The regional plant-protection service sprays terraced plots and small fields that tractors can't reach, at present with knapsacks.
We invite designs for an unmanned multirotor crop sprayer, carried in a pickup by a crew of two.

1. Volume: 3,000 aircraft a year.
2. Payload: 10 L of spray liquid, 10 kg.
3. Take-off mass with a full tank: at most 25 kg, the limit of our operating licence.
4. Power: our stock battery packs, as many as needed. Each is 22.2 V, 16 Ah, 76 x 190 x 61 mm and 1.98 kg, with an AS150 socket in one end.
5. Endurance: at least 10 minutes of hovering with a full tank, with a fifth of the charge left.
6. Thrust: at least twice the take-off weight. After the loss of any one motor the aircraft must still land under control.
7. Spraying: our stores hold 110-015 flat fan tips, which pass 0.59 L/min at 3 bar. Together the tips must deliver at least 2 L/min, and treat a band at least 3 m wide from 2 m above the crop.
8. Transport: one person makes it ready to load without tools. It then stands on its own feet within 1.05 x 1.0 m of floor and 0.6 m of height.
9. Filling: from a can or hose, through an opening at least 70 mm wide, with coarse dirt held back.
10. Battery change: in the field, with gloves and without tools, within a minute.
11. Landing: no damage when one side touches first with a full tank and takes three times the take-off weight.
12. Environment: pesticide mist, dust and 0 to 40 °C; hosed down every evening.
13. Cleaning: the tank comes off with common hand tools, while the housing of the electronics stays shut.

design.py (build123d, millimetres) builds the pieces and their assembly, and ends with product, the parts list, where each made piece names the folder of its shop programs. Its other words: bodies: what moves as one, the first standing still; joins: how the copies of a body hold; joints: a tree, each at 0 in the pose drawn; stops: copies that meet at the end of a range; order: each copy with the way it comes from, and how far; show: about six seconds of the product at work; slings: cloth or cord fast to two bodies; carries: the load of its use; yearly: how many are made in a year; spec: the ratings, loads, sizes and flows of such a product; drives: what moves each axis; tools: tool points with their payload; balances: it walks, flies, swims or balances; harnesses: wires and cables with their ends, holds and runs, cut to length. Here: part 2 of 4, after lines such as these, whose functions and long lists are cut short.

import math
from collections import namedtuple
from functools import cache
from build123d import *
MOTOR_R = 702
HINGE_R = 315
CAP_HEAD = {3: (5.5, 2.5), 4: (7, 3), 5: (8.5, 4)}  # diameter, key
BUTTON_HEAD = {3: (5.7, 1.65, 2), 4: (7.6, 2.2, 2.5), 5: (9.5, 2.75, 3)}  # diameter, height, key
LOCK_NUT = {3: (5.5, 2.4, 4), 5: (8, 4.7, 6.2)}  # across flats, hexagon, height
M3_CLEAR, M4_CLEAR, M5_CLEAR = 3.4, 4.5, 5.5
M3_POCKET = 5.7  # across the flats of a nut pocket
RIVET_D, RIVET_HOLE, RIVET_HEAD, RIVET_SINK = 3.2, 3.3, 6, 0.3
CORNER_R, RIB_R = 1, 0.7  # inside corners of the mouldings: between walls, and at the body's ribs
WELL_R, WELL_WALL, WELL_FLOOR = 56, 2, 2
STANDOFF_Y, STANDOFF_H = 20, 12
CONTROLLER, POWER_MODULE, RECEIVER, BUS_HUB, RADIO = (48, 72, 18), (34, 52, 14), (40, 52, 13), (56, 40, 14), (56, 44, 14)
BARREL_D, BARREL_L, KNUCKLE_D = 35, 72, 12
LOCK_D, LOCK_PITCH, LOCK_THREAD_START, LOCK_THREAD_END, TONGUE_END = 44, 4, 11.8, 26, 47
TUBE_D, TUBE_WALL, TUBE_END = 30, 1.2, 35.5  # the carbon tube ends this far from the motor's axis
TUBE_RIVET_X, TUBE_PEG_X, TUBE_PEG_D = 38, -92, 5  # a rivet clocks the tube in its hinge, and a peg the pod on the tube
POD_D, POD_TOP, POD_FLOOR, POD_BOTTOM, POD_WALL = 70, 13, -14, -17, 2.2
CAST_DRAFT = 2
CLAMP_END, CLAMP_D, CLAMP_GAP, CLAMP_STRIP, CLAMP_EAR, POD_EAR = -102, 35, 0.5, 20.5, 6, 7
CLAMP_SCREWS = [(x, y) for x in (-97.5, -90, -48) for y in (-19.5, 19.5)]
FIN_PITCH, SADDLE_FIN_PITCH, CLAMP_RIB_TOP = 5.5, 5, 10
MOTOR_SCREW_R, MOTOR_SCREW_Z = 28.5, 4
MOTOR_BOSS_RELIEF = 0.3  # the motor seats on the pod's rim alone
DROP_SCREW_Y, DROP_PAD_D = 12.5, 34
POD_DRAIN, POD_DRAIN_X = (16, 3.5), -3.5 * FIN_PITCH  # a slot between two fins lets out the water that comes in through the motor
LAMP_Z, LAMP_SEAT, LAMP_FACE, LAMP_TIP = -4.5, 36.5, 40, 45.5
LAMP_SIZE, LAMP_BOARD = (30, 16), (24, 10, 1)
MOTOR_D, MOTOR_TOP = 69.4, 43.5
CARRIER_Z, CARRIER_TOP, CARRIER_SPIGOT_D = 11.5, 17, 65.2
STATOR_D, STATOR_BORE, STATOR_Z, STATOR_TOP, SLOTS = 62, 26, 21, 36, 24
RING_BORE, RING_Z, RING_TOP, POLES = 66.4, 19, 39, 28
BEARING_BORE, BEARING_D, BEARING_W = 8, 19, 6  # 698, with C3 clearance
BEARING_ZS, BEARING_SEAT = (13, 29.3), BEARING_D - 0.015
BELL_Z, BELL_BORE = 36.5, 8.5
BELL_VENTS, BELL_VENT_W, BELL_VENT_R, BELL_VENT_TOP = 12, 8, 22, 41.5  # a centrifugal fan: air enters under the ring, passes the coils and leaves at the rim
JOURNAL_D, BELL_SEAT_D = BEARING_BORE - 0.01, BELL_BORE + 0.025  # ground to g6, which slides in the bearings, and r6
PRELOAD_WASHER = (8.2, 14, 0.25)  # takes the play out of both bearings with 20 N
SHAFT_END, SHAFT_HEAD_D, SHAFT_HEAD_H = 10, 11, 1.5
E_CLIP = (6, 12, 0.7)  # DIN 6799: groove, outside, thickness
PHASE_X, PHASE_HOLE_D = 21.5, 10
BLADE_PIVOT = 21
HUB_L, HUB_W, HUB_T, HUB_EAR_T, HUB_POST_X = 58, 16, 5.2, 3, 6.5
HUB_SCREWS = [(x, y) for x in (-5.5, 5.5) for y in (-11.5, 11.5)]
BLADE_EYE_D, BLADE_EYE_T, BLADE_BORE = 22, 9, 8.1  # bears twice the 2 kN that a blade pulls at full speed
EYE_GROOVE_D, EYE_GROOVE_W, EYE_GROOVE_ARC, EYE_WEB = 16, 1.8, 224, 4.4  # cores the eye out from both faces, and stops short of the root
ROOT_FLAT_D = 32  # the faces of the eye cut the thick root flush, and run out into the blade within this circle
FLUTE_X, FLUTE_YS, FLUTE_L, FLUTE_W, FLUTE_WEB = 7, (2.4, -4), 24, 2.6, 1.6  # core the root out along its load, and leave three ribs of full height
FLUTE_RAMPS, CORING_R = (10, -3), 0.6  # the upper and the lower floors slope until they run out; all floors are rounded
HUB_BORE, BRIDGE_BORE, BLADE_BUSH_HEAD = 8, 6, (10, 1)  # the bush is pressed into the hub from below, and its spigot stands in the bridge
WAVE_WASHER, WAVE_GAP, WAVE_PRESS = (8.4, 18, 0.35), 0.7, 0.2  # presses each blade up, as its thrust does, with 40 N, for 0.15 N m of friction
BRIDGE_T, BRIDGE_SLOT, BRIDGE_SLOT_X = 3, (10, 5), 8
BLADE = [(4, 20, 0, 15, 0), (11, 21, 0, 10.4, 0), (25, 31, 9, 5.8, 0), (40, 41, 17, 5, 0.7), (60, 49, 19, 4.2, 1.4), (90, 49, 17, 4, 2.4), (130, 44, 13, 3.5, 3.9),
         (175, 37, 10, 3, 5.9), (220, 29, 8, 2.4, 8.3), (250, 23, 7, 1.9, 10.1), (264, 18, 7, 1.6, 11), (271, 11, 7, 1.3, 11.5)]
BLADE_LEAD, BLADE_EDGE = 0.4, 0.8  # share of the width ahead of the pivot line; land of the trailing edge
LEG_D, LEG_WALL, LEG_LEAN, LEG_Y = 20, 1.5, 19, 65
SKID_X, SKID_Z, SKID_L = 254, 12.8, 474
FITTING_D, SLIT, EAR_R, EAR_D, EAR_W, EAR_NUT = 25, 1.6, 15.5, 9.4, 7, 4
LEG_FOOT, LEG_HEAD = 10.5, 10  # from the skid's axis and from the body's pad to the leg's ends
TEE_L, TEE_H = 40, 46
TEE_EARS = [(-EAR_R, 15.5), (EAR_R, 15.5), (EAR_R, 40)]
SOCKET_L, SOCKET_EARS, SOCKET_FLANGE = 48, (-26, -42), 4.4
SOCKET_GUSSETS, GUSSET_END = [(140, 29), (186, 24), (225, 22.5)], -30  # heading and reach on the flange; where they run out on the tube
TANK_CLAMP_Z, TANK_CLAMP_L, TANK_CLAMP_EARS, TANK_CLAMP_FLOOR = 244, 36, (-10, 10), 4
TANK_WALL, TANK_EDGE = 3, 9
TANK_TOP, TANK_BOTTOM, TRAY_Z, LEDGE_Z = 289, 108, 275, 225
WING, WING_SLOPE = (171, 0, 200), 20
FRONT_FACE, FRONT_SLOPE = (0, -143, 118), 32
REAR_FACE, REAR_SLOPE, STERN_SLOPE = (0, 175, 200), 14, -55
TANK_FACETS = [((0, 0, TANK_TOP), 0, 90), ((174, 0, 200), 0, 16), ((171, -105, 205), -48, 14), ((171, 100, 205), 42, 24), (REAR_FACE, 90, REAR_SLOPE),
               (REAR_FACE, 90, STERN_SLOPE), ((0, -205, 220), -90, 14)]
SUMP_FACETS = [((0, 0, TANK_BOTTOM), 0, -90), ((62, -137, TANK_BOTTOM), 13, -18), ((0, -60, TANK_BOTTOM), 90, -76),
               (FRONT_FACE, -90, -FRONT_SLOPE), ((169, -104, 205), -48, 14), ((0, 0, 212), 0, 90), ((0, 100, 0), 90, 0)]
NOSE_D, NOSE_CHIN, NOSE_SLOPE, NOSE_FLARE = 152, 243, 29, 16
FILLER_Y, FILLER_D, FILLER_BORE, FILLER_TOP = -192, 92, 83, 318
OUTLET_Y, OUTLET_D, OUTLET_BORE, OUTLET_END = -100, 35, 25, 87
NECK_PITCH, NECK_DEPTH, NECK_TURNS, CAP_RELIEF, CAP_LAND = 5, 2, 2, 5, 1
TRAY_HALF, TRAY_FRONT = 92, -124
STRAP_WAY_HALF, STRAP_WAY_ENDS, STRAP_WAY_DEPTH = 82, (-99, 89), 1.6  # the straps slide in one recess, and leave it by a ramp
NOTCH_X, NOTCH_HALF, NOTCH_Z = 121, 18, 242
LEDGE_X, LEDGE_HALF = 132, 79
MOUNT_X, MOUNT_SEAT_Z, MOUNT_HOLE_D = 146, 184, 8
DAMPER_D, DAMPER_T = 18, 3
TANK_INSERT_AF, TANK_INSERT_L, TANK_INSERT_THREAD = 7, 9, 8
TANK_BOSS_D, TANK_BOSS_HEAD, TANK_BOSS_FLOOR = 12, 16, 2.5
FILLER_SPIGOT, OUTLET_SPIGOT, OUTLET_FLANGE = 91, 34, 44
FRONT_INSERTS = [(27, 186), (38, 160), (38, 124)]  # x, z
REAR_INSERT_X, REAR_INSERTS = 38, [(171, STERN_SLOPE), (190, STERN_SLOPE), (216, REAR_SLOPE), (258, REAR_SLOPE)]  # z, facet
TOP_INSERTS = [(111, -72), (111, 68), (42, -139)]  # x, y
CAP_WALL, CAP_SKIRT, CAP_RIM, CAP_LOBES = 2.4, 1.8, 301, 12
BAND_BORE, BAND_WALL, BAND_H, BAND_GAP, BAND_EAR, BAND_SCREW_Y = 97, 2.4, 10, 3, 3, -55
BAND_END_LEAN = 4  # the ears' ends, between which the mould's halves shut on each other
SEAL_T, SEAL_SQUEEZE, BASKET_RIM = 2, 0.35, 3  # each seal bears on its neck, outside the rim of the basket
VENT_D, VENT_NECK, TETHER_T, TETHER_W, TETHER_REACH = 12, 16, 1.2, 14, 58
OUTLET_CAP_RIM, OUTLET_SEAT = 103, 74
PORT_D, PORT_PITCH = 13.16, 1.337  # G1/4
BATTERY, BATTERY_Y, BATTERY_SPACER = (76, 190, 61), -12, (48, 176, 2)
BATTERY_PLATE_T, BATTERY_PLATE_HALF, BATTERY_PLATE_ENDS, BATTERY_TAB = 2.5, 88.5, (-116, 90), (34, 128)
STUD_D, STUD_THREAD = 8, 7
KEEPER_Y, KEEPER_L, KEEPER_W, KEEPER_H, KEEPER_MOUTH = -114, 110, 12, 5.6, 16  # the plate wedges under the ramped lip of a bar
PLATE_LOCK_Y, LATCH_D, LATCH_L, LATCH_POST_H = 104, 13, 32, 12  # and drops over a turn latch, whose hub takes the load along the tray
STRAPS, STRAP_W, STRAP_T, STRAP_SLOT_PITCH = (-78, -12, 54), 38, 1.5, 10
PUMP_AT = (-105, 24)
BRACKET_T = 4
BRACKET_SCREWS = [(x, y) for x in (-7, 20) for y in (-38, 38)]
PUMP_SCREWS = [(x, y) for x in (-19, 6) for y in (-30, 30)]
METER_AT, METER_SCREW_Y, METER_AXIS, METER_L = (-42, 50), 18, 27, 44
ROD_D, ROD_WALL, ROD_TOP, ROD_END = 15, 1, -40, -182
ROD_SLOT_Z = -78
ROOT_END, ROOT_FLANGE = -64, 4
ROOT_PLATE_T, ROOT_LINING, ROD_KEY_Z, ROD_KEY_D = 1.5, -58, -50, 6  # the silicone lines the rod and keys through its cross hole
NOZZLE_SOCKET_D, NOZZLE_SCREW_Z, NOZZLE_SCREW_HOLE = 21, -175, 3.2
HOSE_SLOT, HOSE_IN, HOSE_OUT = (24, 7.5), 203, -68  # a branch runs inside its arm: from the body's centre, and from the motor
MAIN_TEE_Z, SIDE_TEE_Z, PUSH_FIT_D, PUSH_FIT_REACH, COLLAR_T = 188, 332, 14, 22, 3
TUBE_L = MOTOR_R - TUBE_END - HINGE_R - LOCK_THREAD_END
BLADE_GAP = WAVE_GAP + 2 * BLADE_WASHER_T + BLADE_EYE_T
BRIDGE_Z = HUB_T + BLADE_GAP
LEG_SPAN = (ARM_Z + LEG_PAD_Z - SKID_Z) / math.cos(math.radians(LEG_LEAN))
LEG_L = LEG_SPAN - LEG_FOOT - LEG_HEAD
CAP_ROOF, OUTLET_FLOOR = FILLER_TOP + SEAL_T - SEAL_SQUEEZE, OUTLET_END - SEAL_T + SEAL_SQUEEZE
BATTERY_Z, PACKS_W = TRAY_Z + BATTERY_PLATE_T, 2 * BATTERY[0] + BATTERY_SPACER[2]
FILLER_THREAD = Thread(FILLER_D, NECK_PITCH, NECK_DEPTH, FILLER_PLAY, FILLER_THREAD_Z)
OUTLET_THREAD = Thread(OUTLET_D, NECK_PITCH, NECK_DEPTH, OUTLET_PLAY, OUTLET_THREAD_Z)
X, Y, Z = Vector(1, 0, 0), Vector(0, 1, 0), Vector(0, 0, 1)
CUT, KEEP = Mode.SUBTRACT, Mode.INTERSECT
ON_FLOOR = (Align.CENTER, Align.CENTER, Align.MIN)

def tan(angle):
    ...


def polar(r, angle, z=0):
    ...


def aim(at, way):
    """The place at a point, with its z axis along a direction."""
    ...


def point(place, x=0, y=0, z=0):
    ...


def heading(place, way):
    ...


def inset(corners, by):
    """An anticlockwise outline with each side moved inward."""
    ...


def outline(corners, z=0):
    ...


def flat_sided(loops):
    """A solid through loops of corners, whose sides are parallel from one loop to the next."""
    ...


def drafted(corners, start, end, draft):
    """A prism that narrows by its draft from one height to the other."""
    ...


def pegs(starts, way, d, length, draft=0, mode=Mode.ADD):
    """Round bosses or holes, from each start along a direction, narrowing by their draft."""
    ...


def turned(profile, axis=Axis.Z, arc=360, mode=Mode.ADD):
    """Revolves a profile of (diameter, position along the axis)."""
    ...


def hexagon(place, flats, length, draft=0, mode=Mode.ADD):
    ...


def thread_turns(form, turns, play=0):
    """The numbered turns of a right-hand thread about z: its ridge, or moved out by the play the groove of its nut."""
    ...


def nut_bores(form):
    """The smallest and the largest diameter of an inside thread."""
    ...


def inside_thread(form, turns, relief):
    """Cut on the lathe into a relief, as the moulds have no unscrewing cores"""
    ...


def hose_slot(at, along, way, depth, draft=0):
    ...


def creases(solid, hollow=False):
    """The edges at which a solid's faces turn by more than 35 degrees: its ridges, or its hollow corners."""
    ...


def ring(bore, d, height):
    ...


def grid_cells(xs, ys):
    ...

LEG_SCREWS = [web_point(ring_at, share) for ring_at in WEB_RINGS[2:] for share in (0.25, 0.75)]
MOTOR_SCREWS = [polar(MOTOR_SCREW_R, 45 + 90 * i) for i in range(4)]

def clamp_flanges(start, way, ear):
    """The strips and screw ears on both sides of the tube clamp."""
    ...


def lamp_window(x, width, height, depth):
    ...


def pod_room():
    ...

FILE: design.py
def pod_casting():
    wide, high = LAMP_SIZE[0] / 2 + 0.5, LAMP_SIZE[1] / 2
    nose = [(20, -wide), (LAMP_FACE + 2, -wide), (LAMP_FACE + 2, wide), (20, wide)]
    gate_pad = [(-4.5, 30), (4.5, 30), (4.5, POD_D / 2 + 0.3), (-4.5, POD_D / 2 + 0.3)]
    floor, boss_top = POD_FLOOR + POD_WALL, CARRIER_Z - MOTOR_BOSS_RELIEF
    with BuildPart() as pod:
        turned([(0, CLAMP_END), (CLAMP_D, CLAMP_END + 0.6), (CLAMP_D, -25), (0, -25)], Axis.X)
        for i in range(-2, 3):  # fins round the saddle
            x = HOSE_OUT + i * SADDLE_FIN_PITCH
            turned([(0, x - 1.5), (CLAMP_D + 4, x - 0.7), (CLAMP_D + 4, x + 0.7), (0, x + 1.5)], Axis.X)
        split(bisect_by=Plane.XY, keep=Keep.BOTTOM)
        clamp_flanges(0, -1, POD_EAR)
        turned([(0, POD_FLOOR), (POD_D - 4, POD_FLOOR), (POD_D - 0.9, POD_FLOOR + 1.5), (POD_D, 0), (MOTOR_D, POD_TOP), (0, POD_TOP)])
        add([drafted(nose, 0, LAMP_Z + side * high, CAST_DRAFT) for side in (1, -1)])
        add([drafted(gate_pad, 0, side * 2.5, CAST_DRAFT) for side in (1, -1)])
        split(bisect_by=Plane.YZ.offset(LAMP_FACE), keep=Keep.BOTTOM)
        for i in range(-5, 6):  # fins under the controller
            x = i * FIN_PITCH
            reach = MOTOR_SCREWS[0].Y - 5 if abs(i) in (3, 4) else math.sqrt((POD_D / 2 - 3.5) ** 2 - x ** 2)
            add(drafted([(x - 1, -reach), (x + 1, -reach), (x + 1, reach), (x - 1, reach)], POD_FLOOR, POD_BOTTOM, 5))
        pegs([Z * POD_BOTTOM], Z, DROP_PAD_D - 1, POD_FLOOR - POD_BOTTOM, -5)
        add(pod_room(), mode=CUT)
        pegs([at + Z * boss_top for at in MOTOR_SCREWS], -Z, 9.8, boss_top - floor + 0.5, -CAST_DRAFT)
        with PolarLocations(MOTOR_SCREW_R, 4, 45):  # webs tie the bosses to the wall
            add(drafted([(0, -4.6), (4.6, -4.6), (4.6, 4.6), (0, 4.6)], CARRIER_Z - 0.5, floor, -CAST_DRAFT))
        pegs([at + Z * MOTOR_SCREW_Z for at in MOTOR_SCREWS], -Z, 6.2, MOTOR_SCREW_Z - POD_BOTTOM, -2.3, CUT)
        turned([(0, CLAMP_END - 1), (TUBE_D, CLAMP_END - 1), (TUBE_D, -TUBE_END), (0, 0.6 - TUBE_END)], Axis.X, mode=CUT)
        pegs([(TUBE_PEG_X, 0, -TUBE_D / 2 - 0.2)], Z, TUBE_PEG_D, TUBE_WALL + 0.8, CAST_DRAFT)
        with BuildSketch(Plane.YZ.offset(-TUBE_END - 1)):  # cable notch
            Polygon((-6, -10), (6, -10), (10, -6), (11, POD_TOP), (-11, POD_TOP), (-10, -6), align=None)
        extrude(amount=8, mode=CUT)
        hose_slot((HOSE_OUT, 0, 2 - TUBE_D / 2), X, -Z, 8, -3)
        with BuildSketch(Plane((POD_DRAIN_X, 0, floor), x_dir=Y, z_dir=-Z)):  # drain
            SlotOverall(*POD_DRAIN)
        extrude(amount=POD_WALL, taper=7, mode=CUT)
        lamp_window(LAMP_FACE, LAMP_BOARD[0] + 1.4, LAMP_BOARD[1] + 1.4, LAMP_FACE - LAMP_SEAT)
        lamp_window(LAMP_SEAT, LAMP_BOARD[0] - 2, LAMP_BOARD[1] - 1.5, 7)
    return pod.part


def make_pod():
    with BuildPart() as pod:
        add(pod_casting())
        pegs([(*at, 0) for at in CLAMP_SCREWS], -Z, 3, POD_EAR, mode=CUT)
        pegs([(0, y, POD_BOTTOM) for y in (-DROP_SCREW_Y, DROP_SCREW_Y)], Z, 3, 6, mode=CUT)
        pegs([at + Z * MOTOR_SCREW_Z for at in MOTOR_SCREWS], Z, M3_CLEAR, CARRIER_Z - MOTOR_SCREW_Z, mode=CUT)
    return pod.part


def make_pod_clamp():
    with BuildPart() as clamp:
        turned([(0, CLAMP_END), (CLAMP_D, CLAMP_END + 0.6), (CLAMP_D, -25), (0, -25)], Axis.X)
        split(bisect_by=Plane.XY.offset(CLAMP_GAP))
        clamp_flanges(CLAMP_GAP, 1, CLAMP_EAR - CLAMP_GAP)
        with Locations((HOSE_OUT - 1, 0)), GridLocations(SADDLE_FIN_PITCH, 0, 6, 1):  # ribs on both flanks
            add(drafted(grid_cells((-1.2, 1.2), (1 - CLAMP_STRIP, CLAMP_STRIP - 1))[0], CLAMP_GAP + 2, CLAMP_RIB_TOP, 3))
        pegs([X * (CLAMP_END - 1)], X, TUBE_D, -CLAMP_END, mode=CUT)
        pegs([(0, 0, 0)], Z, POD_D + 0.6, CLAMP_D, -CAST_DRAFT, CUT)
        pegs([(*at, CLAMP_GAP) for at in CLAMP_SCREWS], Z, M3_CLEAR - 0.1, CLAMP_EAR - CLAMP_GAP, -4, CUT)
        with BuildSketch(Plane((0, 0, CLAMP_D / 2), x_dir=X, z_dir=-Z)):  # windows that show the tube is home
            with Locations((-80, 0), (-58, 0)):
                RectangleRounded(9, 14, 3)
        extrude(amount=6, taper=5, mode=CUT)
    return clamp.part


def make_lamp_lens():
    """z points outward from the pod's face."""
    with BuildPart() as lens:
        with BuildSketch():
            RectangleRounded(*LAMP_SIZE, 3)
        extrude(amount=LAMP_TIP - LAMP_FACE, taper=8)
        fillet(lens.faces().sort_by(Axis.Z)[-1].edges(), 1.5)
        with BuildSketch():  # spigot
            RectangleRounded(LAMP_BOARD[0] + 1.1, LAMP_BOARD[1] + 1.1, 1.2)
        extrude(amount=-1)
        with BuildSketch(Plane.XY.offset(-1)):
            RectangleRounded(LAMP_BOARD[0] - 1, LAMP_BOARD[1] - 1, 1)
        extrude(amount=LAMP_TIP - LAMP_FACE - 1, taper=2, mode=CUT)
    return lens.part


def make_lamp_board():
    with BuildPart() as board:
        with BuildSketch():
            RectangleRounded(*LAMP_BOARD[:2], 1)
        extrude(amount=LAMP_BOARD[2])
    return board.part


# Profiles of the turned pieces, as (diameter, height)
CARRIER_OUTSIDE = [(STATOR_BORE - 1, STATOR_TOP), (STATOR_BORE - 0.06, STATOR_TOP - 0.5), (STATOR_BORE - 0.06, STATOR_Z), (STATOR_BORE + 4, STATOR_Z),
                   (STATOR_BORE + 4, CARRIER_TOP), (MOTOR_D - 1, CARRIER_TOP), (MOTOR_D, CARRIER_TOP - 0.5), (MOTOR_D, POD_TOP)]
CARRIER_SPIGOT = [(CARRIER_SPIGOT_D - 0.8, CARRIER_Z), (CARRIER_SPIGOT_D, CARRIER_Z + 0.4), (CARRIER_SPIGOT_D, POD_TOP)]
CARRIER_UPPER_SEAT = [(BEARING_D + 0.8, STATOR_TOP), (BEARING_SEAT, STATOR_TOP - 0.4), (BEARING_SEAT, BEARING_ZS[1]), (BEARING_D - 2, BEARING_ZS[1])]
CARRIER_LOWER_SEAT = [(48, CARRIER_Z), (45, BEARING_ZS[0]), (BEARING_D + 0.8, BEARING_ZS[0]), (BEARING_SEAT, BEARING_ZS[0] + 0.4),
                      (BEARING_SEAT, BEARING_ZS[0] + BEARING_W), (BEARING_D - 2, BEARING_ZS[0] + BEARING_W)]
BELL_CROWN = [(40, MOTOR_TOP), (MOTOR_D - 1, MOTOR_TOP - 0.4), (MOTOR_D, MOTOR_TOP - 0.9), (MOTOR_D, RING_TOP)]
BELL_SPIGOT = [(PRELOAD_WASHER[1], STATOR_TOP), (PRELOAD_WASHER[1] + 1, BELL_Z), (RING_BORE - 0.6, BELL_Z), (RING_BORE + 0.06, BELL_Z + 0.5), (RING_BORE + 0.06, RING_TOP)]
BELL_RECESS = (33, 63, 39.2)  # room for the windings: inside, outside, floor
SHAFT = [(BEARING_BORE - 1, SHAFT_END), (JOURNAL_D, SHAFT_END + 0.5), (JOURNAL_D, STATOR_TOP + 0.2), (BELL_SEAT_D, STATOR_TOP + 1),
         (BELL_SEAT_D, MOTOR_TOP), (SHAFT_HEAD_D, MOTOR_TOP), (SHAFT_HEAD_D, MOTOR_TOP + SHAFT_HEAD_H)]
SHAFT_GROOVE = (BEARING_ZS[0] - E_CLIP[2] - 0.05, 0.8)  # lower flank, width


def make_stator_carrier():
    with BuildPart() as carrier:
        turned(CARRIER_OUTSIDE + CARRIER_SPIGOT[::-1] + CARRIER_LOWER_SEAT + CARRIER_UPPER_SEAT[::-1])
        pegs([at + Z * CARRIER_Z for at in MOTOR_SCREWS], Z, 3, CARRIER_TOP - CARRIER_Z, mode=CUT)
        pegs([(PHASE_X, 0, CARRIER_Z)], Z, PHASE_HOLE_D, CARRIER_TOP - CARRIER_Z, mode=CUT)
    return carrier.part


def make_bell():
    inside, outside, floor = BELL_RECESS
    with BuildPart() as bell:
        turned([(BELL_BORE, MOTOR_TOP), *BELL_CROWN, *BELL_SPIGOT[::-1], (BELL_BORE, STATOR_TOP)])
        turned([(inside, BELL_Z), (outside, BELL_Z), (outside, floor), (inside, floor)], mode=CUT)
        with BuildSketch(Plane.XY.offset(BELL_Z)), PolarLocations(MOTOR_D / 2, BELL_VENTS):
            SlotCenterToCenter(MOTOR_D - 2 * BELL_VENT_R, BELL_VENT_W)
        extrude(amount=BELL_VENT_TOP - BELL_Z, mode=CUT)
        pegs([(*at, BELL_Z) for at in HUB_SCREWS], Z, 3, MOTOR_TOP - BELL_Z, mode=CUT)
    return bell.part


def make_motor_shaft():
    flank, width = SHAFT_GROOVE
    with BuildPart() as shaft:
        turned([(0, SHAFT_END), *SHAFT, (0, MOTOR_TOP + SHAFT_HEAD_H)])
        turned([(E_CLIP[0], flank), (SHAFT_HEAD_D, flank), (SHAFT_HEAD_D, flank + width), (E_CLIP[0], flank + width)], mode=CUT)
    return shaft.part


BLADE_PINS, BLADE_BUSH_SEAT = [X * -BLADE_PIVOT, X * BLADE_PIVOT], BLADE_BUSH_HEAD[1] + 0.1


def hub_casting():
    with BuildPart() as hub:
        with BuildSketch():
            SlotOverall(HUB_L, HUB_W)
        extrude(amount=HUB_T, taper=3)
        pegs(BLADE_PINS, Z, BLADE_EYE_D, HUB_T, 3)
        pegs(BLADE_PINS, Z, BLADE_BUSH_HEAD[0] + 1, BLADE_BUSH_SEAT, 6, CUT)
        with BuildSketch():
            RectangleRounded(2 * HUB_SCREWS[-1][0] + 8, 2 * HUB_SCREWS[-1][1] + 8, 4)
        extrude(amount=HUB_EAR_T, taper=3)
        pegs([(x, 0, HUB_T) for x in (-HUB_POST_X, HUB_POST_X)], Z, 6, BLADE_GAP - 0.2, 3)
        pegs([(0, 0, 0)], Z, SHAFT_HEAD_D + 0.5, SHAFT_HEAD_H + 0.7, 6, CUT)  # pilot on the shaft's head
        pegs([(*at, 0) for at in HUB_SCREWS], Z, M3_CLEAR - 0.1, HUB_EAR_T, -5, CUT)
    return hub.part


def make_hub():
    with BuildPart() as hub:
        add(hub_casting())
        pegs(BLADE_PINS, Z, HUB_BORE, HUB_T, mode=CUT)
    return hub.part


def make_bridge():
    with BuildPart() as bridge:
        with BuildSketch():
            SlotOverall(HUB_L, HUB_W)
            with Locations(*BLADE_PINS):
                Circle(BRIDGE_BORE / 2, mode=CUT)
            with GridLocations(2 * BRIDGE_SLOT_X, 0, 2, 1):
                SlotOverall(*BRIDGE_SLOT, mode=CUT)
        extrude(amount=BRIDGE_T)
    return bridge.part


# From its spigot down to its head, in heights above the hub's underside
BLADE_BUSH = [(BRIDGE_BORE - 0.65, BRIDGE_Z + BRIDGE_T - 0.3), (BRIDGE_BORE - 0.05, BRIDGE_Z + BRIDGE_T - 0.6), (BRIDGE_BORE - 0.05, BRIDGE_Z),
              (BLADE_BORE - 0.2, BRIDGE_Z), (BLADE_BORE - 0.2, HUB_T + 0.4), (HUB_BORE + 0.04, HUB_T), (HUB_BORE + 0.04, BLADE_BUSH_SEAT),
              (BLADE_BUSH_HEAD[0], BLADE_BUSH_SEAT), (BLADE_BUSH_HEAD[0], BLADE_BUSH_SEAT - BLADE_BUSH_HEAD[1])]
BLADE_BUSH_THREAD = 10


def make_blade_bush():
    top, foot = BLADE_BUSH[0][1], BLADE_BUSH[-1][1]
    with BuildPart() as bush:
        turned([(3.3, top), *BLADE_BUSH, (3.3, foot)])
        pegs([Z * top], -Z, 4, BLADE_BUSH_THREAD, mode=CUT)
    return bush.part


def chord_point(station, share):
    """A point of a blade's camber line, from the leading edge (0) to the trailing edge (1)."""
    x, width, pitch, _, rise = station
    lead = 0.5 if x < BLADE_EYE_D / 2 else BLADE_LEAD  # the root starts centred in the eye, and leaves it in a round waist
    y = (lead - share) * width
    return Vector(x, y, rise + y * tan(pitch) + min(pitch, 8) * 0.02 * width * share * (1 - share))


def blade_section(station):
    thick = station[3]
    turns = [math.pi * i / 8 for i in range(-8, 9)]
    skin = []
    for t in turns:
        share = (1 - math.cos(t)) / 2
        half = 0.46 * (thick - BLADE_EDGE / 2) * math.sin(t) * (1 + 0.4 * math.cos(t)) + BLADE_EDGE / 2 * t / math.pi
        skin.append(chord_point(station, share) + Z * half)
    return Face(Wire([Edge.make_spline(skin, parameters=turns), Edge.make_line(skin[-1], skin[0])]))


@cache
def make_blade_ccw():
    half = BLADE_EYE_T / 2
    with BuildPart() as blade:
        loft([blade_section(station) for station in BLADE])
        for way in (Z, -Z):
            pegs([way * half], way, ROOT_FLAT_D, half, mode=CUT)
        turned([(0, -half), (BLADE_EYE_D - 0.4, -half), (BLADE_EYE_D, -1), (BLADE_EYE_D, 1), (BLADE_EYE_D - 0.4, half), (0, half)])
        Cylinder(BLADE_BORE / 2, BLADE_EYE_T, mode=CUT)
        for side, ramp in zip((1, -1), FLUTE_RAMPS):
            face = Plane(Z * side * half, x_dir=-X, z_dir=Z * -side)
            floor = Plane((FLUTE_X, 0, side * FLUTE_WEB / 2), x_dir=X, z_dir=Z * side).rotated((0, -ramp, 0))
            with BuildPart(mode=CUT) as groove:
                with BuildSketch(face):
                    SlotArc(Edge.make_circle(EYE_GROOVE_D / 2, start_angle=-EYE_GROOVE_ARC / 2, end_angle=EYE_GROOVE_ARC / 2), EYE_GROOVE_W)
                extrude(amount=half - EYE_WEB / 2, taper=5)
                fillet(groove.edges().group_by(Axis(face.origin, face.z_dir))[-1], CORING_R)
            with BuildPart(mode=CUT) as flutes:
                with BuildSketch(floor.offset(half)):
                    with Locations(*[(FLUTE_L / 2, side * y) for y in FLUTE_YS]):
                        SlotCenterToCenter(FLUTE_L, FLUTE_W)
                extrude(amount=-half, taper=4)
                fillet(flutes.edges().group_by(Axis(floor.origin, floor.z_dir))[0], CORING_R)
    return blade.part


@cache
def make_blade_cw():
    with BuildPart() as blade:
        mirror(make_blade_ccw(), about=Plane.XZ)
    return blade.part


# ======== Landing gear: z runs up the leg, x outward

def pinch_ears(centres, way):
    """Ears for screws across a slit, with the nut's pocket on the far side."""
    for side in (1, -1):
        pegs(centres, way * side, EAR_D, EAR_W, 1)
        for at in centres:  # a web ties each ear to the tube
            web = [(0, 0.3 - EAR_D / 2), (7, -EAR_D / 2 - 1), (7, EAR_D / 2 + 1), (0, EAR_D / 2 - 0.3)]
            add(Plane(at, x_dir=(-at[0], -at[1], 0), z_dir=way * side) * drafted(web, 0, EAR_NUT - 0.2, 1))
    pegs([Vector(at) - way * EAR_W for at in centres], way, M3_CLEAR, 2 * EAR_W, mode=CUT)
    for at in centres:
        hexagon(aim(Vector(at) - way * EAR_W, way), M3_POCKET + 0.1, EAR_W - EAR_NUT, 1, CUT)


def make_leg():
    return ring(LEG_D - 2 * LEG_WALL, LEG_D, LEG_L)


def make_skid():
    return ring(LEG_D - 2 * LEG_WALL, LEG_D, SKID_L)


def make_skid_tee():
    """A strap round the skid whose two cheeks close on the leg."""
    with BuildPart() as tee:
        pegs([(0, -TEE_L / 2, 0)], Y, 2 * SKID_Z, TEE_L)
        pegs([(0, 0, 0)], Z, FITTING_D, TEE_H)
        pinch_ears([(0, *at) for at in TEE_EARS], X)
        pegs([(0, -TEE_L, 0)], Y, LEG_D, 2 * TEE_L, mode=CUT)
        turned([(0, 0), (LEG_D - 1.4, 0), (LEG_D - 1.2, LEG_FOOT), (LEG_D, LEG_FOOT), (LEG_D, TEE_H - 0.6), (LEG_D + 1.2, TEE_H), (0, TEE_H)], mode=CUT)
        Box(SLIT, 2 * TEE_L, TEE_H, align=ON_FLOOR, mode=CUT)
    return tee.part


LEVEL = Rot(0, LEG_LEAN, 0)  # the product's upright, seen from a leg
LEG_TOP_X = SKID_X - LEG_SPAN * math.sin(math.radians(LEG_LEAN))
SOCKET_SCREWS = [at - Vector(LEG_TOP_X, LEG_Y) for at in LEG_SCREWS]


def gusset(angle, reach):
    """A rib from the socket's tube to the edge of its flange."""
    tip = point(LEVEL, *polar(reach, angle, 1 - SOCKET_FLANGE))
    ends = [(math.hypot(tip.X, tip.Y), 1.6, tip.Z), (FITTING_D / 2 + 1.6, 1, GUSSET_END)]
    rib = flat_sided([[(*corner, z) for corner in grid_cells((LEG_D / 2, r), (-half, half))[0]] for r, half, z in ends])
    return rib.rotate(Axis.Z, math.degrees(math.atan2(tip.Y, tip.X)))


def leg_socket_moulding():
    inner_near, inner_far, outer_near, outer_far = SOCKET_SCREWS
    flange = outline(inset([inner_near, outer_near, (10, 7), outer_far, inner_far], -5.5))
    with BuildPart() as socket:
        pegs([(0, 0, -SOCKET_L)], Z, FITTING_D, SOCKET_L + 8, -1)
        add([gusset(*rib) for rib in SOCKET_GUSSETS])
        split(bisect_by=Plane(LEVEL), keep=Keep.BOTTOM)
        extrude(LEVEL * flange.fillet_2d(5, flange.vertices()), SOCKET_FLANGE / math.cos(math.radians(LEG_LEAN)), dir=-Z)
        fillet(creases(socket.solid(), hollow=True), CORNER_R)
        pinch_ears([(EAR_R, 0, z) for z in SOCKET_EARS], Y)
        turned([(0, -SOCKET_L), (LEG_D + 1.2, -SOCKET_L), (LEG_D, 0.6 - SOCKET_L), (LEG_D, -LEG_HEAD), (LEG_D - 1.4, -LEG_HEAD), (LEG_D - 1, 8), (0, 8)], mode=CUT)
        with Locations((EAR_R, 0, -SOCKET_L)):
            Box(EAR_R, SLIT, SOCKET_L - 14, align=ON_FLOOR, mode=CUT)
    return socket.part


@cache
def make_leg_socket_right():
    with BuildPart() as socket:
        add(leg_socket_moulding())
        pegs([point(LEVEL, *at) for at in SOCKET_SCREWS], heading(LEVEL, -Z), M4_CLEAR, SOCKET_FLANGE, mode=CUT)
    return socket.part


@cache
def make_leg_socket_left():
    with BuildPart() as socket:
        mirror(make_leg_socket_right(), about=Plane.XZ)
    return socket.part


# The tank's bolt under a clamp, upright, from the clamp's middle
HANGER = Vector(MOUNT_X - SKID_X + (TANK_CLAMP_Z - SKID_Z) * tan(LEG_LEAN), 0, LEDGE_Z + DAMPER_T - TANK_CLAMP_Z)

def tank_clamp_moulding():
    x, low, half = HANGER.X, HANGER.Z, LOCK_NUT[5][0] / 2 + 0.1
    floor, top = low + TANK_CLAMP_FLOOR, low + 27
    side_view = LEVEL * Plane.XZ.location
    with BuildPart() as clamp:
        for reach in (8, -8):
            add(side_view * drafted([(x - 7.5, low), (-4, low), (-8, top), (x - 7.5, top)], 0, reach, 0.6))
            for left, right in ((x - half, x + half), (x + half + 2.5, -10)):
                add(side_view * drafted([(left, floor), (right, floor), (right, top - 3), (left, top - 3)], 0, reach, -0.6), mode=CUT)
        Cylinder(FITTING_D / 2, TANK_CLAMP_L)
        pinch_ears([(EAR_R, 0, z) for z in TANK_CLAMP_EARS], Y)
        end = TANK_CLAMP_L / 2
        turned([(0, -end), (LEG_D + 1.2, -end), (LEG_D, 0.6 - end), (LEG_D, end - 0.6), (LEG_D + 1.2, end), (0, end)], mode=CUT)
        with Locations((EAR_R, 0, 0)):
            Box(EAR_R, SLIT, TANK_CLAMP_L, mode=CUT)
    return clamp.part


def make_tank_clamp():
    with BuildPart() as clamp:
        add(tank_clamp_moulding())
        pegs([point(LEVEL, *HANGER)], heading(LEVEL, Z), M5_CLEAR, TANK_CLAMP_FLOOR + 1, mode=CUT)
    return clamp.part


# ======== Tank

def facet(at, azimuth, rise):
    return Plane(at, z_dir=polar(math.cos(math.radians(rise)), azimuth, math.sin(math.radians(rise))))


def faceted(facets, edge, wall):
    """The convex solid behind these facets and their mirror images, its edges rounded, less a wall all round."""
    with BuildPart() as solid:
        Box(500, 600, 400, align=ON_FLOOR)
        for (x, y, z), azimuth, rise in facets:
            split(bisect_by=facet((x, y, z), azimuth, rise).offset(-edge), keep=Keep.BOTTOM)
            if x > 0:
                split(bisect_by=facet((-x, y, z), 180 - azimuth, rise).offset(-edge), keep=Keep.BOTTOM)
        offset(amount=edge - wall)
    return solid.part


WING_FACET = (WING, 0, WING_SLOPE - 90)
MOUNTS = [Vector(x, y) for x, y in ((MOUNT_X, LEG_Y), (MOUNT_X, -LEG_Y), (-MOUNT_X, -LEG_Y), (-MOUNT_X, LEG_Y))]
PUMP_FACE = Pos(*PUMP_AT, WING[2] - (WING[0] + PUMP_AT[0]) * tan(WING_SLOPE)) * Rot(0, WING_SLOPE, 0) * Rot(180, 0, 0)


def tank_insert_spots():
    """Where each insert sits, and the way out of the tank there."""
    left = [(point(PUMP_FACE, *at), heading(PUMP_FACE, Z)) for at in BRACKET_SCREWS]
    left += [(Vector(-x, FRONT_FACE[1] - (z - FRONT_FACE[2]) * tan(FRONT_SLOPE), z), facet(FRONT_FACE, -90, -FRONT_SLOPE).z_dir) for x, z in FRONT_INSERTS]
    left += [(Vector(-REAR_INSERT_X, REAR_FACE[1] - (z - REAR_FACE[2]) * tan(slope), z), facet(REAR_FACE, 90, slope).z_dir) for z, slope in REAR_INSERTS]
    left += [(Vector(-x, y, TANK_TOP), Z) for x, y in TOP_INSERTS]
    right = [tuple(Vector(-v.X, v.Y, v.Z) for v in spot) for spot in left]
    return left + right + [(Vector(0, y, TRAY_Z), Z) for y in (KEEPER_Y, PLATE_LOCK_Y)]


TANK_INSERTS = tank_insert_spots()


def tank_nose(wall):
    with BuildPart() as nose:
        with BuildSketch(Plane((0, FILLER_Y, TANK_BOTTOM))):
            with BuildLine():
                front = CenterArc((0, 0), NOSE_D / 2 - wall, 180 + NOSE_FLARE, 180 - 2 * NOSE_FLARE)
                Polyline(front @ 1, front @ 1 + polar(110, 90 - NOSE_FLARE), front @ 0 + polar(110, 90 + NOSE_FLARE), front @ 0)
            make_face()
        extrude(amount=TANK_TOP - TANK_BOTTOM - wall)
        split(bisect_by=facet((0, FILLER_Y - NOSE_D / 2, NOSE_CHIN), -90, NOSE_SLOPE - 90).offset(-wall), keep=Keep.BOTTOM)
        fillet([e for f in nose.faces() if abs(f.normal_at().Z) > 0.5 for e in f.edges()], TANK_EDGE - wall)
    return nose.part


def damper_seat(wall):
    with BuildPart() as seat:
        pegs([Z * (MOUNT_SEAT_Z + wall)], Z, 30 - 2 * wall * tan(39), 20, -12)
        fillet(seat.faces().sort_by(Axis.Z)[0].edges(), 6 - wall)
    return seat.part


def tank_form(wall=0):
    """The tank as one solid, or with a wall the room in it."""
    ledge = faceted([((0, 0, LEDGE_Z), 0, -90), ((-LEDGE_X, 0, LEDGE_Z), 0, -5),
                     *[((-LEDGE_X, side * LEDGE_HALF, LEDGE_Z), side * 85, -3) for side in (1, -1)]], 4, -wall)
    tray = faceted([((0, 0, TRAY_Z), 0, -90), ((TRAY_HALF, 0, TRAY_Z), 0, -15), ((0, TRAY_FRONT, TRAY_Z), -90, -15)], 4, -wall)
    notch = faceted([((0, 0, NOTCH_Z), 0, -90), ((-NOTCH_X, 0, NOTCH_Z), 0, -9),
                     *[((0, side * NOTCH_HALF, NOTCH_Z), side * 90, -28) for side in (1, -1)]], 5, -wall)
    sunk, (front, rear) = TRAY_Z - STRAP_WAY_DEPTH, STRAP_WAY_ENDS
    strap_way = faceted([((0, 0, sunk), 0, -90), ((STRAP_WAY_HALF, 0, sunk), 0, -50), ((0, front, sunk), -90, -50), ((0, rear, sunk), 90, -75)], 2, -wall)
    seat = damper_seat(wall)
    with BuildPart() as tank:
        add(faceted(TANK_FACETS + [WING_FACET, (Vector(FRONT_FACE) + Y, -90, -FRONT_SLOPE)], TANK_EDGE, wall))
        for recess in (ledge, ledge.mirror(Plane.YZ), tray, notch, notch.mirror(Plane.YZ)):
            add(recess, mode=CUT)
            fillet(tank.edges(Select.NEW), 5 - wall)
        add(strap_way.split(Plane.XY.offset(TRAY_Z - wall), Keep.BOTTOM), mode=CUT)
        add(faceted(SUMP_FACETS, TANK_EDGE, wall))
        add(tank_nose(wall).split(facet((0, TRAY_FRONT - 17, 0), 90, 0), Keep.BOTTOM))
        with Locations(*MOUNTS):
            add(seat)
        pegs([at + Z * MOUNT_SEAT_Z for at in MOUNTS], Z, MOUNT_HOLE_D + 2 * wall, LEDGE_Z - MOUNT_SEAT_Z, 1, CUT)
    return tank.part


def make_tank():
    with BuildPart() as tank:
        add(tank_form())
        add(tank_form(TANK_WALL), mode=CUT)
        pegs([(0, FILLER_Y, TANK_TOP)], -Z, FILLER_SPIGOT, 2 * TANK_WALL, mode=CUT)
        pegs([(0, OUTLET_Y, TANK_BOTTOM)], Z, OUTLET_SPIGOT, 2 * TANK_WALL, mode=CUT)
        with Locations(*[aim(*spot) for spot in TANK_INSERTS]):
            CounterSinkHole(TANK_BOSS_D / 2, TANK_BOSS_HEAD / 2, TANK_WALL + 1, 90)
    return tank.part


def make_tank_boss():
    """Moulded over its insert; the cone fuses with the tank's wall, flush with its face."""
    floor = -TANK_INSERT_L - TANK_BOSS_FLOOR
    with BuildPart() as boss:
        turned([(0, 0), (TANK_BOSS_HEAD, 0), (TANK_BOSS_D, (TANK_BOSS_D - TANK_BOSS_HEAD) / 2), (TANK_BOSS_D - 0.3, floor + 0.8), (TANK_BOSS_D - 2, floor), (0, floor)])
        hexagon(Pos(0, 0, -TANK_INSERT_L), TANK_INSERT_AF, TANK_INSERT_L, mode=CUT)
    return boss.part


def make_filler_neck():
    """About its axis, at its height in the product. The foot is wider than the thread, so that tether and band slide on from above."""
    low, step, lip, bore = TANK_TOP - TANK_WALL, CAP_RIM - 0.8, FILLER_TOP - TANK_WALL, FILLER_D - 2 * TANK_WALL
    with BuildPart() as neck:
        turned([(FILLER_SPIGOT, low), (FILLER_SPIGOT, TANK_TOP), (BAND_BORE, TANK_TOP), (BAND_BORE, step - (BAND_BORE - FILLER_D) / 2), (FILLER_D, step),
                (FILLER_D, FILLER_TOP), (FILLER_BORE, FILLER_TOP), (FILLER_BORE + 0.2, lip), (bore, lip - 1.5), (bore + 1, low)])
        add(thread_turns(FILLER_THREAD, range(NECK_TURNS)))
    return neck.part


def make_outlet_neck():
    high, flange, lip, bore = TANK_BOTTOM + TANK_WALL, TANK_BOTTOM - 2.4, OUTLET_END + TANK_WALL, OUTLET_D - 2 * TANK_WALL
    with BuildPart() as neck:
        turned([(OUTLET_SPIGOT, high), (OUTLET_SPIGOT, TANK_BOTTOM), (OUTLET_FLANGE, TANK_BOTTOM), (OUTLET_FLANGE, flange), (OUTLET_D, flange - 0.6),
                (OUTLET_D, OUTLET_END), (OUTLET_BORE, OUTLET_END), (OUTLET_BORE + 0.2, lip), (bore, lip + 2), (bore + 0.7, high)])
        add(thread_turns(OUTLET_THREAD, range(NECK_TURNS)))
    return neck.part


def filler_cap_moulding():
    """About the neck's axis, at its height in the product."""
    bore, groove = nut_bores(FILLER_THREAD)
    skirt, top = groove + 2 * CAP_SKIRT, CAP_ROOF + CAP_WALL
    with BuildPart() as cap:
        turned([(0, CAP_RIM), (skirt + 0.6, CAP_RIM), (skirt, top - 1.5), (skirt - 3, top), (0, top)])
        with PolarLocations(skirt / 2, CAP_LOBES):
            add(drafted([(-3, -9), (1.4, -5), (1.4, 5), (-3, 9)], CAP_RIM, top - 2, 1))
        with PolarLocations(0, 3):
            add(drafted([polar(22, -35), *[polar(41, angle) for angle in range(-48, 49, 16)], polar(22, 35), polar(22, 0)], top, top - 0.7, 10), mode=CUT)
        turned([(0, CAP_RIM), (bore + 0.3, CAP_RIM), (bore - 0.1, CAP_ROOF), (VENT_D, CAP_ROOF), (VENT_D, top), (0, top)], mode=CUT)
    return cap.part


def make_filler_cap():
    with BuildPart() as cap:
        add(filler_cap_moulding())
        inside_thread(FILLER_THREAD, range(-1, 3), (CAP_ROOF - CAP_LAND - CAP_RELIEF, CAP_ROOF - CAP_LAND))
    return cap.part


BAND_END = Plane((0, BAND_SCREW_Y - BAND_H / 2, BAND_H / 2), x_dir=X, z_dir=Y.rotate(Axis.X, -BAND_END_LEAN))


def make_neck_band():
    """Pinched on the foot of the filler neck, where it keeps the tether's collar."""
    ear, d = BAND_GAP / 2 + BAND_EAR, BAND_BORE + 2 * BAND_WALL
    with BuildPart() as band:
        turned([(0, 0), (d + 0.4, 0), (d, BAND_H), (0, BAND_H)])
        add(drafted(grid_cells((-ear, ear), (BAND_SCREW_Y - BAND_H, 0))[0], 0, BAND_H, 0.6))
        split(bisect_by=BAND_END)
        pegs([Z * BAND_H], -Z, BAND_BORE, BAND_H, -0.6, CUT)
        add(drafted(grid_cells((-BAND_GAP / 2, BAND_GAP / 2), (-d, 0))[0], 0, BAND_H, 0.6), mode=CUT)
        pegs([(-ear, BAND_SCREW_Y, BAND_H / 2)], X, M3_CLEAR, 2 * ear, mode=CUT)
        with BuildSketch(Plane((-d / 2 - 1, 0, BAND_H / 2), x_dir=Y, z_dir=X)):  # window
            SlotOverall(24, 4)
        extrude(amount=8, taper=1, mode=CUT)
    return band.part


TETHER_RISE = CAP_ROOF + CAP_WALL - TANK_TOP
TETHER_COLLAR, TETHER_EYE = (BAND_BORE + 2, BAND_BORE + 10), (VENT_NECK + 0.6, 26)


def make_tether():
    """A flat strap, its collar round the neck, bent back over the cap."""
    r = (TETHER_RISE - TETHER_T) / 2
    with BuildPart() as tether:
        for z, (bore, d) in ((0, TETHER_COLLAR), (TETHER_RISE, TETHER_EYE)):
            with BuildSketch(Plane.XY.offset(z)):
                Circle(d / 2)
                Rectangle(TETHER_REACH, TETHER_W, align=(Align.MIN, Align.CENTER))
                Circle(bore / 2, mode=CUT)
            extrude(amount=TETHER_T)
        with BuildSketch(Plane.XZ):
            with Locations((TETHER_REACH, r + TETHER_T)):
                Circle(r + TETHER_T)
                Circle(r, mode=CUT)
                Rectangle(2 * r, 4 * r, align=(Align.MIN, Align.CENTER), mode=KEEP)
        extrude(amount=TETHER_W / 2, both=True)
    return tether.part


def outlet_cap_moulding():
    bore, groove = nut_bores(OUTLET_THREAD)
    skirt, under = groove + 2 * CAP_SKIRT, OUTLET_FLOOR - CAP_WALL
    with BuildPart() as cap:
        turned([(10.8, OUTLET_SEAT), (19, OUTLET_SEAT), (19.5, under), (skirt - 2, under), (skirt, under + 1), (skirt + 0.6, OUTLET_CAP_RIM),
                (bore + 0.3, OUTLET_CAP_RIM), (bore - 0.1, OUTLET_FLOOR), (11.2, OUTLET_FLOOR)])
        with PolarLocations(skirt / 2, CAP_LOBES):
            add(drafted([(-1, -2.5), (1.4, -1.2), (1.4, 1.2), (-1, 2.5)], OUTLET_CAP_RIM, under + 1.5, 1))
    return cap.part


def make_outlet_cap():
    with BuildPart() as cap:
        add(outlet_cap_moulding())
        inside_thread(OUTLET_THREAD, range(0, 4), (OUTLET_FLOOR + CAP_LAND, OUTLET_FLOOR + CAP_LAND + CAP_RELIEF))
        pegs([Z * OUTLET_SEAT], Z, PORT_D, OUTLET_FLOOR - OUTLET_SEAT, mode=CUT)
    return cap.part


def make_filler_seal():
    return ring(FILLER_BORE + BASKET_RIM + 0.8, FILLER_D + 1, SEAL_T)


def make_outlet_seal():
    return ring(OUTLET_BORE + BASKET_RIM + 0.8, OUTLET_D + 1, SEAL_T)


def make_tank_damper():
    return ring(M5_CLEAR, DAMPER_D, DAMPER_T)


def make_battery_plate():
    front, rear = BATTERY_PLATE_ENDS
    half = [(BATTERY_PLATE_HALF, front), (BATTERY_PLATE_HALF, rear), (BATTERY_TAB[0] + 8, rear), BATTERY_TAB]
    with BuildPart() as plate:
        with BuildSketch() as plan:
            Polygon(*half, *[(-x, y) for x, y in reversed(half)], align=None)
            fillet(plan.vertices(), 10)
            for side in (1, -1):
                with Locations(*[(side * ((PACKS_W + STRAP_T) / 2 - inward), y) for y in STRAPS for inward in (0, STRAP_SLOT_PITCH)]):
                    SlotOverall(STRAP_W + 4, 3.5, rotation=90, mode=CUT)
                with Locations((side * 38, BATTERY_Y - 2)), GridLocations(0, 17, 1, 10):
                    SlotOverall(52, 5, rotation=side * 35, mode=CUT)
            with Locations(*[(0, y) for y in STRAPS]):
                SlotOverall(STRAP_W, 3.5, rotation=90, mode=CUT)
            with Locations((0, PLATE_LOCK_Y)):
                SlotOverall(LATCH_L + 6, LATCH_D + 0.5, mode=CUT)
            with Locations((0, KEEPER_Y)):  # a flared notch finds the keeper's boss
                throat, mouth, edge = STUD_D / 2 + 0.4, KEEPER_MOUTH / 2, front - KEEPER_Y
                Circle(throat, mode=CUT)
                Polygon(polar(throat, 138), (-mouth, edge), (mouth, edge), polar(throat, 42), align=None, mode=CUT)
        extrude(amount=BATTERY_PLATE_T)
    return plate.part


def make_plate_keeper():
    """About its screw. The heel backs on the front of the tray, and the lip closes on the battery plate."""
    half, edge = KEEPER_W / 2, BATTERY_PLATE_ENDS[0] - KEEPER_Y - 0.4
    with BuildPart() as keeper:
        with BuildSketch(Plane.XY.offset(KEEPER_H - 1)) as plan:
            RectangleRounded(KEEPER_L, KEEPER_W, 2)
        extrude(plan.sketch, 1, taper=20)
        extrude(plan.sketch, 1 - KEEPER_H, taper=1)
        with BuildSketch(Plane.YZ) as mouth:
            Polygon((edge - 0.1, 0), (half, 0), (half, BATTERY_PLATE_T + 1.2), (half - 4, BATTERY_PLATE_T), (edge, BATTERY_PLATE_T), align=None)
        extrude(mouth.sketch, KEEPER_L, both=True, mode=CUT)
        pegs([Z * (KEEPER_H - 1)], -Z, STUD_D, KEEPER_H - 1, 1)
        pegs([(0, 0, 0)], Z, M4_CLEAR - 0.2, KEEPER_H, -1, CUT)
    return keeper.part


LATCH_H = LATCH_POST_H - WAVE_GAP


def make_plate_lock():
    """A turn latch: along x it passes the battery plate's slot, along y its wings lie over the plate."""
    under = BATTERY_PLATE_T + 0.1
    with BuildPart() as latch:
        with BuildSketch(Plane.XY.offset(under + 1)) as wings:
            SlotOverall(LATCH_L, 4.4, rotation=90)
        extrude(wings.sketch, LATCH_H - under - 1, taper=2)
        extrude(wings.sketch, -1, taper=45)  # lead-in
        turned([(0, 0), (LATCH_D - 0.1, 0), (LATCH_D, under + 1), (LATCH_D - 1, LATCH_H), (0, LATCH_H)])
        pegs([(0, 0, 0)], Z, STUD_D + 0.2, LATCH_H, -0.6, CUT)
    return latch.part


def make_battery_spacer():
    """Gives the packs room to swell"""
    with BuildPart() as spacer:
        with BuildSketch():
            RectangleRounded(*BATTERY_SPACER[:2], 5)
        extrude(amount=BATTERY_SPACER[2])
    return spacer.part


METER_SCREWS = [(METER_AT[0], METER_AT[1] + side * METER_SCREW_Y) for side in (-1, 1)]


def pump_bracket_blank():
    with BuildPart() as bracket:
        with BuildSketch() as plan:
            Polygon((-25, -45), (27, -45), (27, 45), (-14, 45), (-35, 72), (-56, 72), (-56, 24), (-25, 12), align=None)
            fillet(plan.vertices(), 5)
            RectangleRounded(32, 44, 8, mode=CUT)
            with Locations(*BRACKET_SCREWS):
                Circle(M4_CLEAR / 2, mode=CUT)
        extrude(amount=BRACKET_T)
    return bracket.part


def make_pump_bracket():
    with BuildPart() as bracket:
        add(pump_bracket_blank())
        pegs([(*at, 0) for at in PUMP_SCREWS + METER_SCREWS], Z, 3, BRACKET_T, mode=CUT)
    return bracket.part


# ======== Drop nozzles

def make_root_plate():
    """Bonded in the silicone root, so that the screws clamp metal"""
    with BuildPart() as plate:
        with BuildSketch():
            Circle((DROP_PAD_D - 1) / 2)
            with GridLocations(0, 2 * DROP_SCREW_Y, 1, 2):
                Circle(M3_CLEAR / 2, mode=CUT)
            with PolarLocations(10, 4, 45):  # the silicone keys into these
                Circle(2.5, mode=CUT)
        extrude(amount=ROOT_PLATE_T)
    return plate.part


ROOT_PLATE = Pos(0, 0, POD_BOTTOM - ROOT_PLATE_T)


def make_rod_root():
    """Moulded onto its plate and its drop rod, which the mould clocks to each other."""
    seat, inserts = POD_BOTTOM - ROOT_FLANGE, [ROOT_PLATE * make_root_plate(), make_drop_rod()]
    with BuildPart() as root:
        turned([(ROD_D, ROOT_END), (21, ROOT_END), (23, ROD_TOP), (27, seat), (DROP_PAD_D - 1, seat), (DROP_PAD_D - 1, POD_BOTTOM),
                (0, POD_BOTTOM), (0, seat), (9, seat), (10, ROOT_LINING), (ROD_D, ROOT_LINING)])
        pegs([(0, y, ROOT_END) for y in (-DROP_SCREW_Y, DROP_SCREW_Y)], Z, 6.6, POD_BOTTOM - ROOT_END, mode=CUT)
        add(inserts, mode=CUT)
    return root.part


def make_drop_rod():
    with BuildPart() as rod:
        turned([(ROD_D, ROD_TOP), (ROD_D, ROD_END), (ROD_D - 2 * ROD_WALL, ROD_END), (ROD_D - 2 * ROD_WALL, ROD_TOP)])
        hose_slot(Z * ROD_SLOT_Z, Z, -X, ROD_D)
        pegs([(-ROD_D, 0, ROD_KEY_Z)], X, ROD_KEY_D, 2 * ROD_D, mode=CUT)
        pegs([(0, -ROD_D, NOZZLE_SCREW_Z)], Y, NOZZLE_SCREW_HOLE, 2 * ROD_D, mode=CUT)
    return rod.part


# ======== Bought: fasteners

def screw_shank(d, length):
    return [(0, -length), (0.76 * d, -length), (d, 0.12 * d - length), (d, 0)]


@cache
def cap_screw(d, length):
    head, key = CAP_HEAD[d]
    with BuildPart() as screw:
        turned(screw_shank(d, length) + [(head, 0), (head, 0.9 * d), (0.9 * head, d), (0, d)])
        hexagon(Pos(0, 0, 0.45 * d), key, d, mode=CUT)
    return screw.part


@cache
def button_screw(d, length):
    head, height, key = BUTTON_HEAD[d]
    with BuildPart() as screw:
        turned(screw_shank(d, length) + [(head, 0), (head, 0.15 * height), (0.88 * head, 0.45 * height), (0.45 * head, height), (0, height)])
        hexagon(Pos(0, 0, 0.35 * height), key, d, mode=CUT)
    return screw.part


@cache
def lock_nut(d):
    flats, body, height = LOCK_NUT[d]
    with BuildPart() as nut:
        hexagon(Pos(), flats, body)
        pegs([Z * body], Z, 0.94 * flats, height - body, 14)
        pegs([(0, 0, 0)], Z, d, height, mode=CUT)
    return nut.part


def heat_insert(size, d, length):
    with BuildPart() as insert:
        turned([(size, 0), (d, 0), (d, -length), (size, -length)])
    return insert.part


def tank_insert():
    with BuildPart() as insert:
        hexagon(Pos(0, 0, -TANK_INSERT_L), TANK_INSERT_AF, TANK_INSERT_L)
        pegs([(0, 0, 0)], -Z, 4, TANK_INSERT_THREAD, mode=CUT)
    return insert.part


def blind_rivet():
    """As set, its head sunk under the barrel's face."""
    neck, grip = -RIVET_SINK - (RIVET_HEAD - RIVET_D) / 2, (TUBE_D - BARREL_D) / 2 - TUBE_WALL - 0.1
    with BuildPart() as rivet:
        turned([(1.8, -RIVET_SINK), (RIVET_HEAD, -RIVET_SINK), (RIVET_D, neck), (RIVET_D, grip), (4.6, grip - 0.2), (4.6, grip - 1.2), (RIVET_D, grip - 2), (1.8, grip - 2)])
    return rivet.part


def standoff():
    with BuildPart() as post:
        hexagon(Pos(), 5.5, STANDOFF_H)
        pegs([(0, 0, 0)], Z, 3, STANDOFF_H, mode=CUT)
    return post.part


def grommet(hole, bore, flange):
    with BuildPart() as part:
        turned([(bore + 1, 2), (flange - 1, 2), (flange, 0), (hole, 0), (hole, -WELL_FLOOR), (flange, -WELL_FLOOR), (flange - 1, -WELL_FLOOR - 2),
                (bore + 1, -WELL_FLOOR - 2), (bore, -WELL_FLOOR), (bore, 0)])
    return part.part


def skid_plug():
    bore = LEG_D - 2 * LEG_WALL + 0.5  # squeezed in the tube
    with BuildPart() as plug:
        turned([(0, 4), (LEG_D - 5, 4), (LEG_D, 2), (LEG_D, 0), (bore, 0), (bore, -10), (bore - 2, -12), (bore - 4, -12), (bore - 4, 0), (0, 0)])
    return plug.part


def bowed_washer(bore, d, t):
    """A spring washer of one wave: its belly lies on one face, and its edges press on the other."""
    sag = WAVE_GAP + WAVE_PRESS - t
    r = (d ** 2 / 4 + sag ** 2) / (2 * sag)
    with BuildPart() as washer:
        with BuildSketch(Plane.XZ), Locations((0, r + t)):
            Circle(r + t)
            Circle(r, mode=CUT)
        extrude(amount=d, both=True)
        add(ring(bore, d, d), mode=Mode.INTERSECT)
    return washer.part


def e_clip():
    groove, d, thick = E_CLIP
    with BuildPart() as clip:
        with BuildSketch():
            Circle(d / 2)
            Circle(groove / 2, mode=CUT)
            Rectangle(d, groove - 0.7, align=(Align.MIN, Align.CENTER), mode=CUT)
        extrude(amount=thick)
    return clip.part


def leg_tie():
    """A cable tie round a leg and the push-in tee beside it."""
    with BuildPart() as tie:
        with BuildSketch():
            for grow, mode in ((1.2, Mode.ADD), (0, CUT)):
                Circle(LEG_D / 2 + grow, mode=mode)
                with Locations(((LEG_D + PUSH_FIT_D) / 2, 0)):
                    Circle(PUSH_FIT_D / 2 + grow, mode=mode)
                side = [polar(LEG_D / 2 + grow, 82), X * (LEG_D + PUSH_FIT_D) / 2 + polar(PUSH_FIT_D / 2 + grow, 78)]
                Polygon(*[(c.X, -c.Y) for c in side], *[(c.X, c.Y) for c in reversed(side)], align=None, mode=mode)
            with Locations((-LEG_D / 2 - 2.4, 0)):
                Rectangle(4, 5)
        extrude(amount=1.8, both=True)
    return tie.part


# ======== Bought: drives

def carbon_tube():
    """About the fold's pivot, like the hinge that it is glued in."""
    start, end, bore = LOCK_THREAD_END, LOCK_THREAD_END + TUBE_L, TUBE_D - 2 * TUBE_WALL
    with BuildPart() as tube:
        turned([(bore, start), (TUBE_D, start), (TUBE_D, end), (bore, end)], Axis.X)
        hose_slot(X * (MOTOR_R + HOSE_OUT - HINGE_R), X, -Z, TUBE_D)
        pegs([X * (MOTOR_R + TUBE_PEG_X - HINGE_R)], -Z, TUBE_PEG_D + 0.1, TUBE_D, mode=CUT)
        pegs([X * TUBE_RIVET_X], -Y, RIVET_HOLE, TUBE_D, mode=CUT)
    return tube.part


def ball_track(d):
    """The groove between a bearing's rings."""
    return [(d - 2 * depth, BEARING_W / 2 + z) for depth, z in ((0, 1.3), (0.6, 0.4), (0.6, -0.4), (0, -1.3))]


def bearing_outer():
    with BuildPart() as race:
        turned([(15.5, 0), (BEARING_D, 0), (BEARING_D, BEARING_W), (15.5, BEARING_W), (15.5, BEARING_W - 0.3), (11.6, BEARING_W - 0.3), *ball_track(11.6), (11.6, 0.3), (15.5, 0.3)])
    return race.part


def bearing_inner():
    with BuildPart() as race:
        turned([(BEARING_BORE, 0), (BEARING_BORE, BEARING_W), (11.5, BEARING_W), *ball_track(11.5), (11.5, 0)])
    return race.part


def stator():
    with BuildPart() as part:
        with BuildSketch(Plane.XY.offset(STATOR_Z)):
            Circle(STATOR_D / 2)
            Circle(STATOR_D / 2 - 1.2, mode=CUT)
            with PolarLocations(STATOR_D / 2, SLOTS, start_angle=180 / SLOTS):
                Rectangle(4, 1.8, mode=CUT)
            Circle(19)
            with PolarLocations(24.3, SLOTS):
                Rectangle(12, 2.6)
            Circle(STATOR_BORE / 2, mode=CUT)
        extrude(amount=STATOR_TOP - STATOR_Z)
        with BuildSketch(*[Plane(polar(19.5, 360 * i / SLOTS, (STATOR_Z + STATOR_TOP) / 2), x_dir=Z, z_dir=polar(1, 360 * i / SLOTS)) for i in range(SLOTS)]):  # coils
            SlotOverall(STATOR_TOP - STATOR_Z + 5, 4.8)
        extrude(amount=9.6)
    return part.part


def magnet_ring():
    with BuildPart() as rotor:
        with BuildSketch(Plane.XY.offset(STATOR_Z)):
            Circle(RING_BORE / 2)
            Circle(STATOR_D / 2 + 0.4, mode=CUT)
            with PolarLocations(RING_BORE / 2, POLES):
                Rectangle(6, 1.4, mode=CUT)
        extrude(amount=STATOR_TOP - STATOR_Z)
        turned([(RING_BORE, RING_Z), (MOTOR_D, RING_Z), (MOTOR_D, RING_TOP), (RING_BORE, RING_TOP)])
    return rotor.part


ESC_ENDS, ESC_TOP = (-12, 26), -5.5
PHASE_SOCKETS, PHASE_PITCH = Vector(8, 0, -1), 4.8  # for 3.5 mm bullet plugs


def speed_controller():
    back, front = ESC_ENDS
    half = [(back, -17), (back + 5, -22), (7, -22), (15, -14), (front, -6)]
    with BuildPart() as unit:
        add(drafted(half + [(x, -y) for x, y in reversed(half)], POD_FLOOR + POD_WALL, ESC_TOP, 2))
        pegs([(-9, y, ESC_TOP + 3.5) for y in (-13, 13)], X, 10, 19)  # capacitors
        add(drafted(grid_cells((PHASE_SOCKETS.X, PHASE_SOCKETS.X + 7), (-7.5, 7.5))[0], ESC_TOP, PHASE_SOCKETS.Z + 3.5, 0))
        pegs([PHASE_SOCKETS + Y * i * PHASE_PITCH for i in (-1, 0, 1)], X, 3.5, 6, mode=CUT)
    return unit.part


# ======== Bought: avionics and batteries

def module(size, sockets=()):
    """A cased unit; a socket is (x, z, width, the sign of y of its face)."""
    with BuildPart() as case:
        with BuildSketch():
            RectangleRounded(*size[:2], 3)
        extrude(amount=size[2])
        chamfer(case.faces().sort_by(Axis.Z)[-1].edges(), 1)
        for x, z, width, side in sockets:
            with Locations((x, side * size[1] / 2, z)):
                Box(width, 8, 4.6, mode=CUT)
    return case.part


UNIT_SIZES = {"Flight controller": CONTROLLER, "Receiver": RECEIVER, "Bus hub": BUS_HUB, "Radio": RADIO}
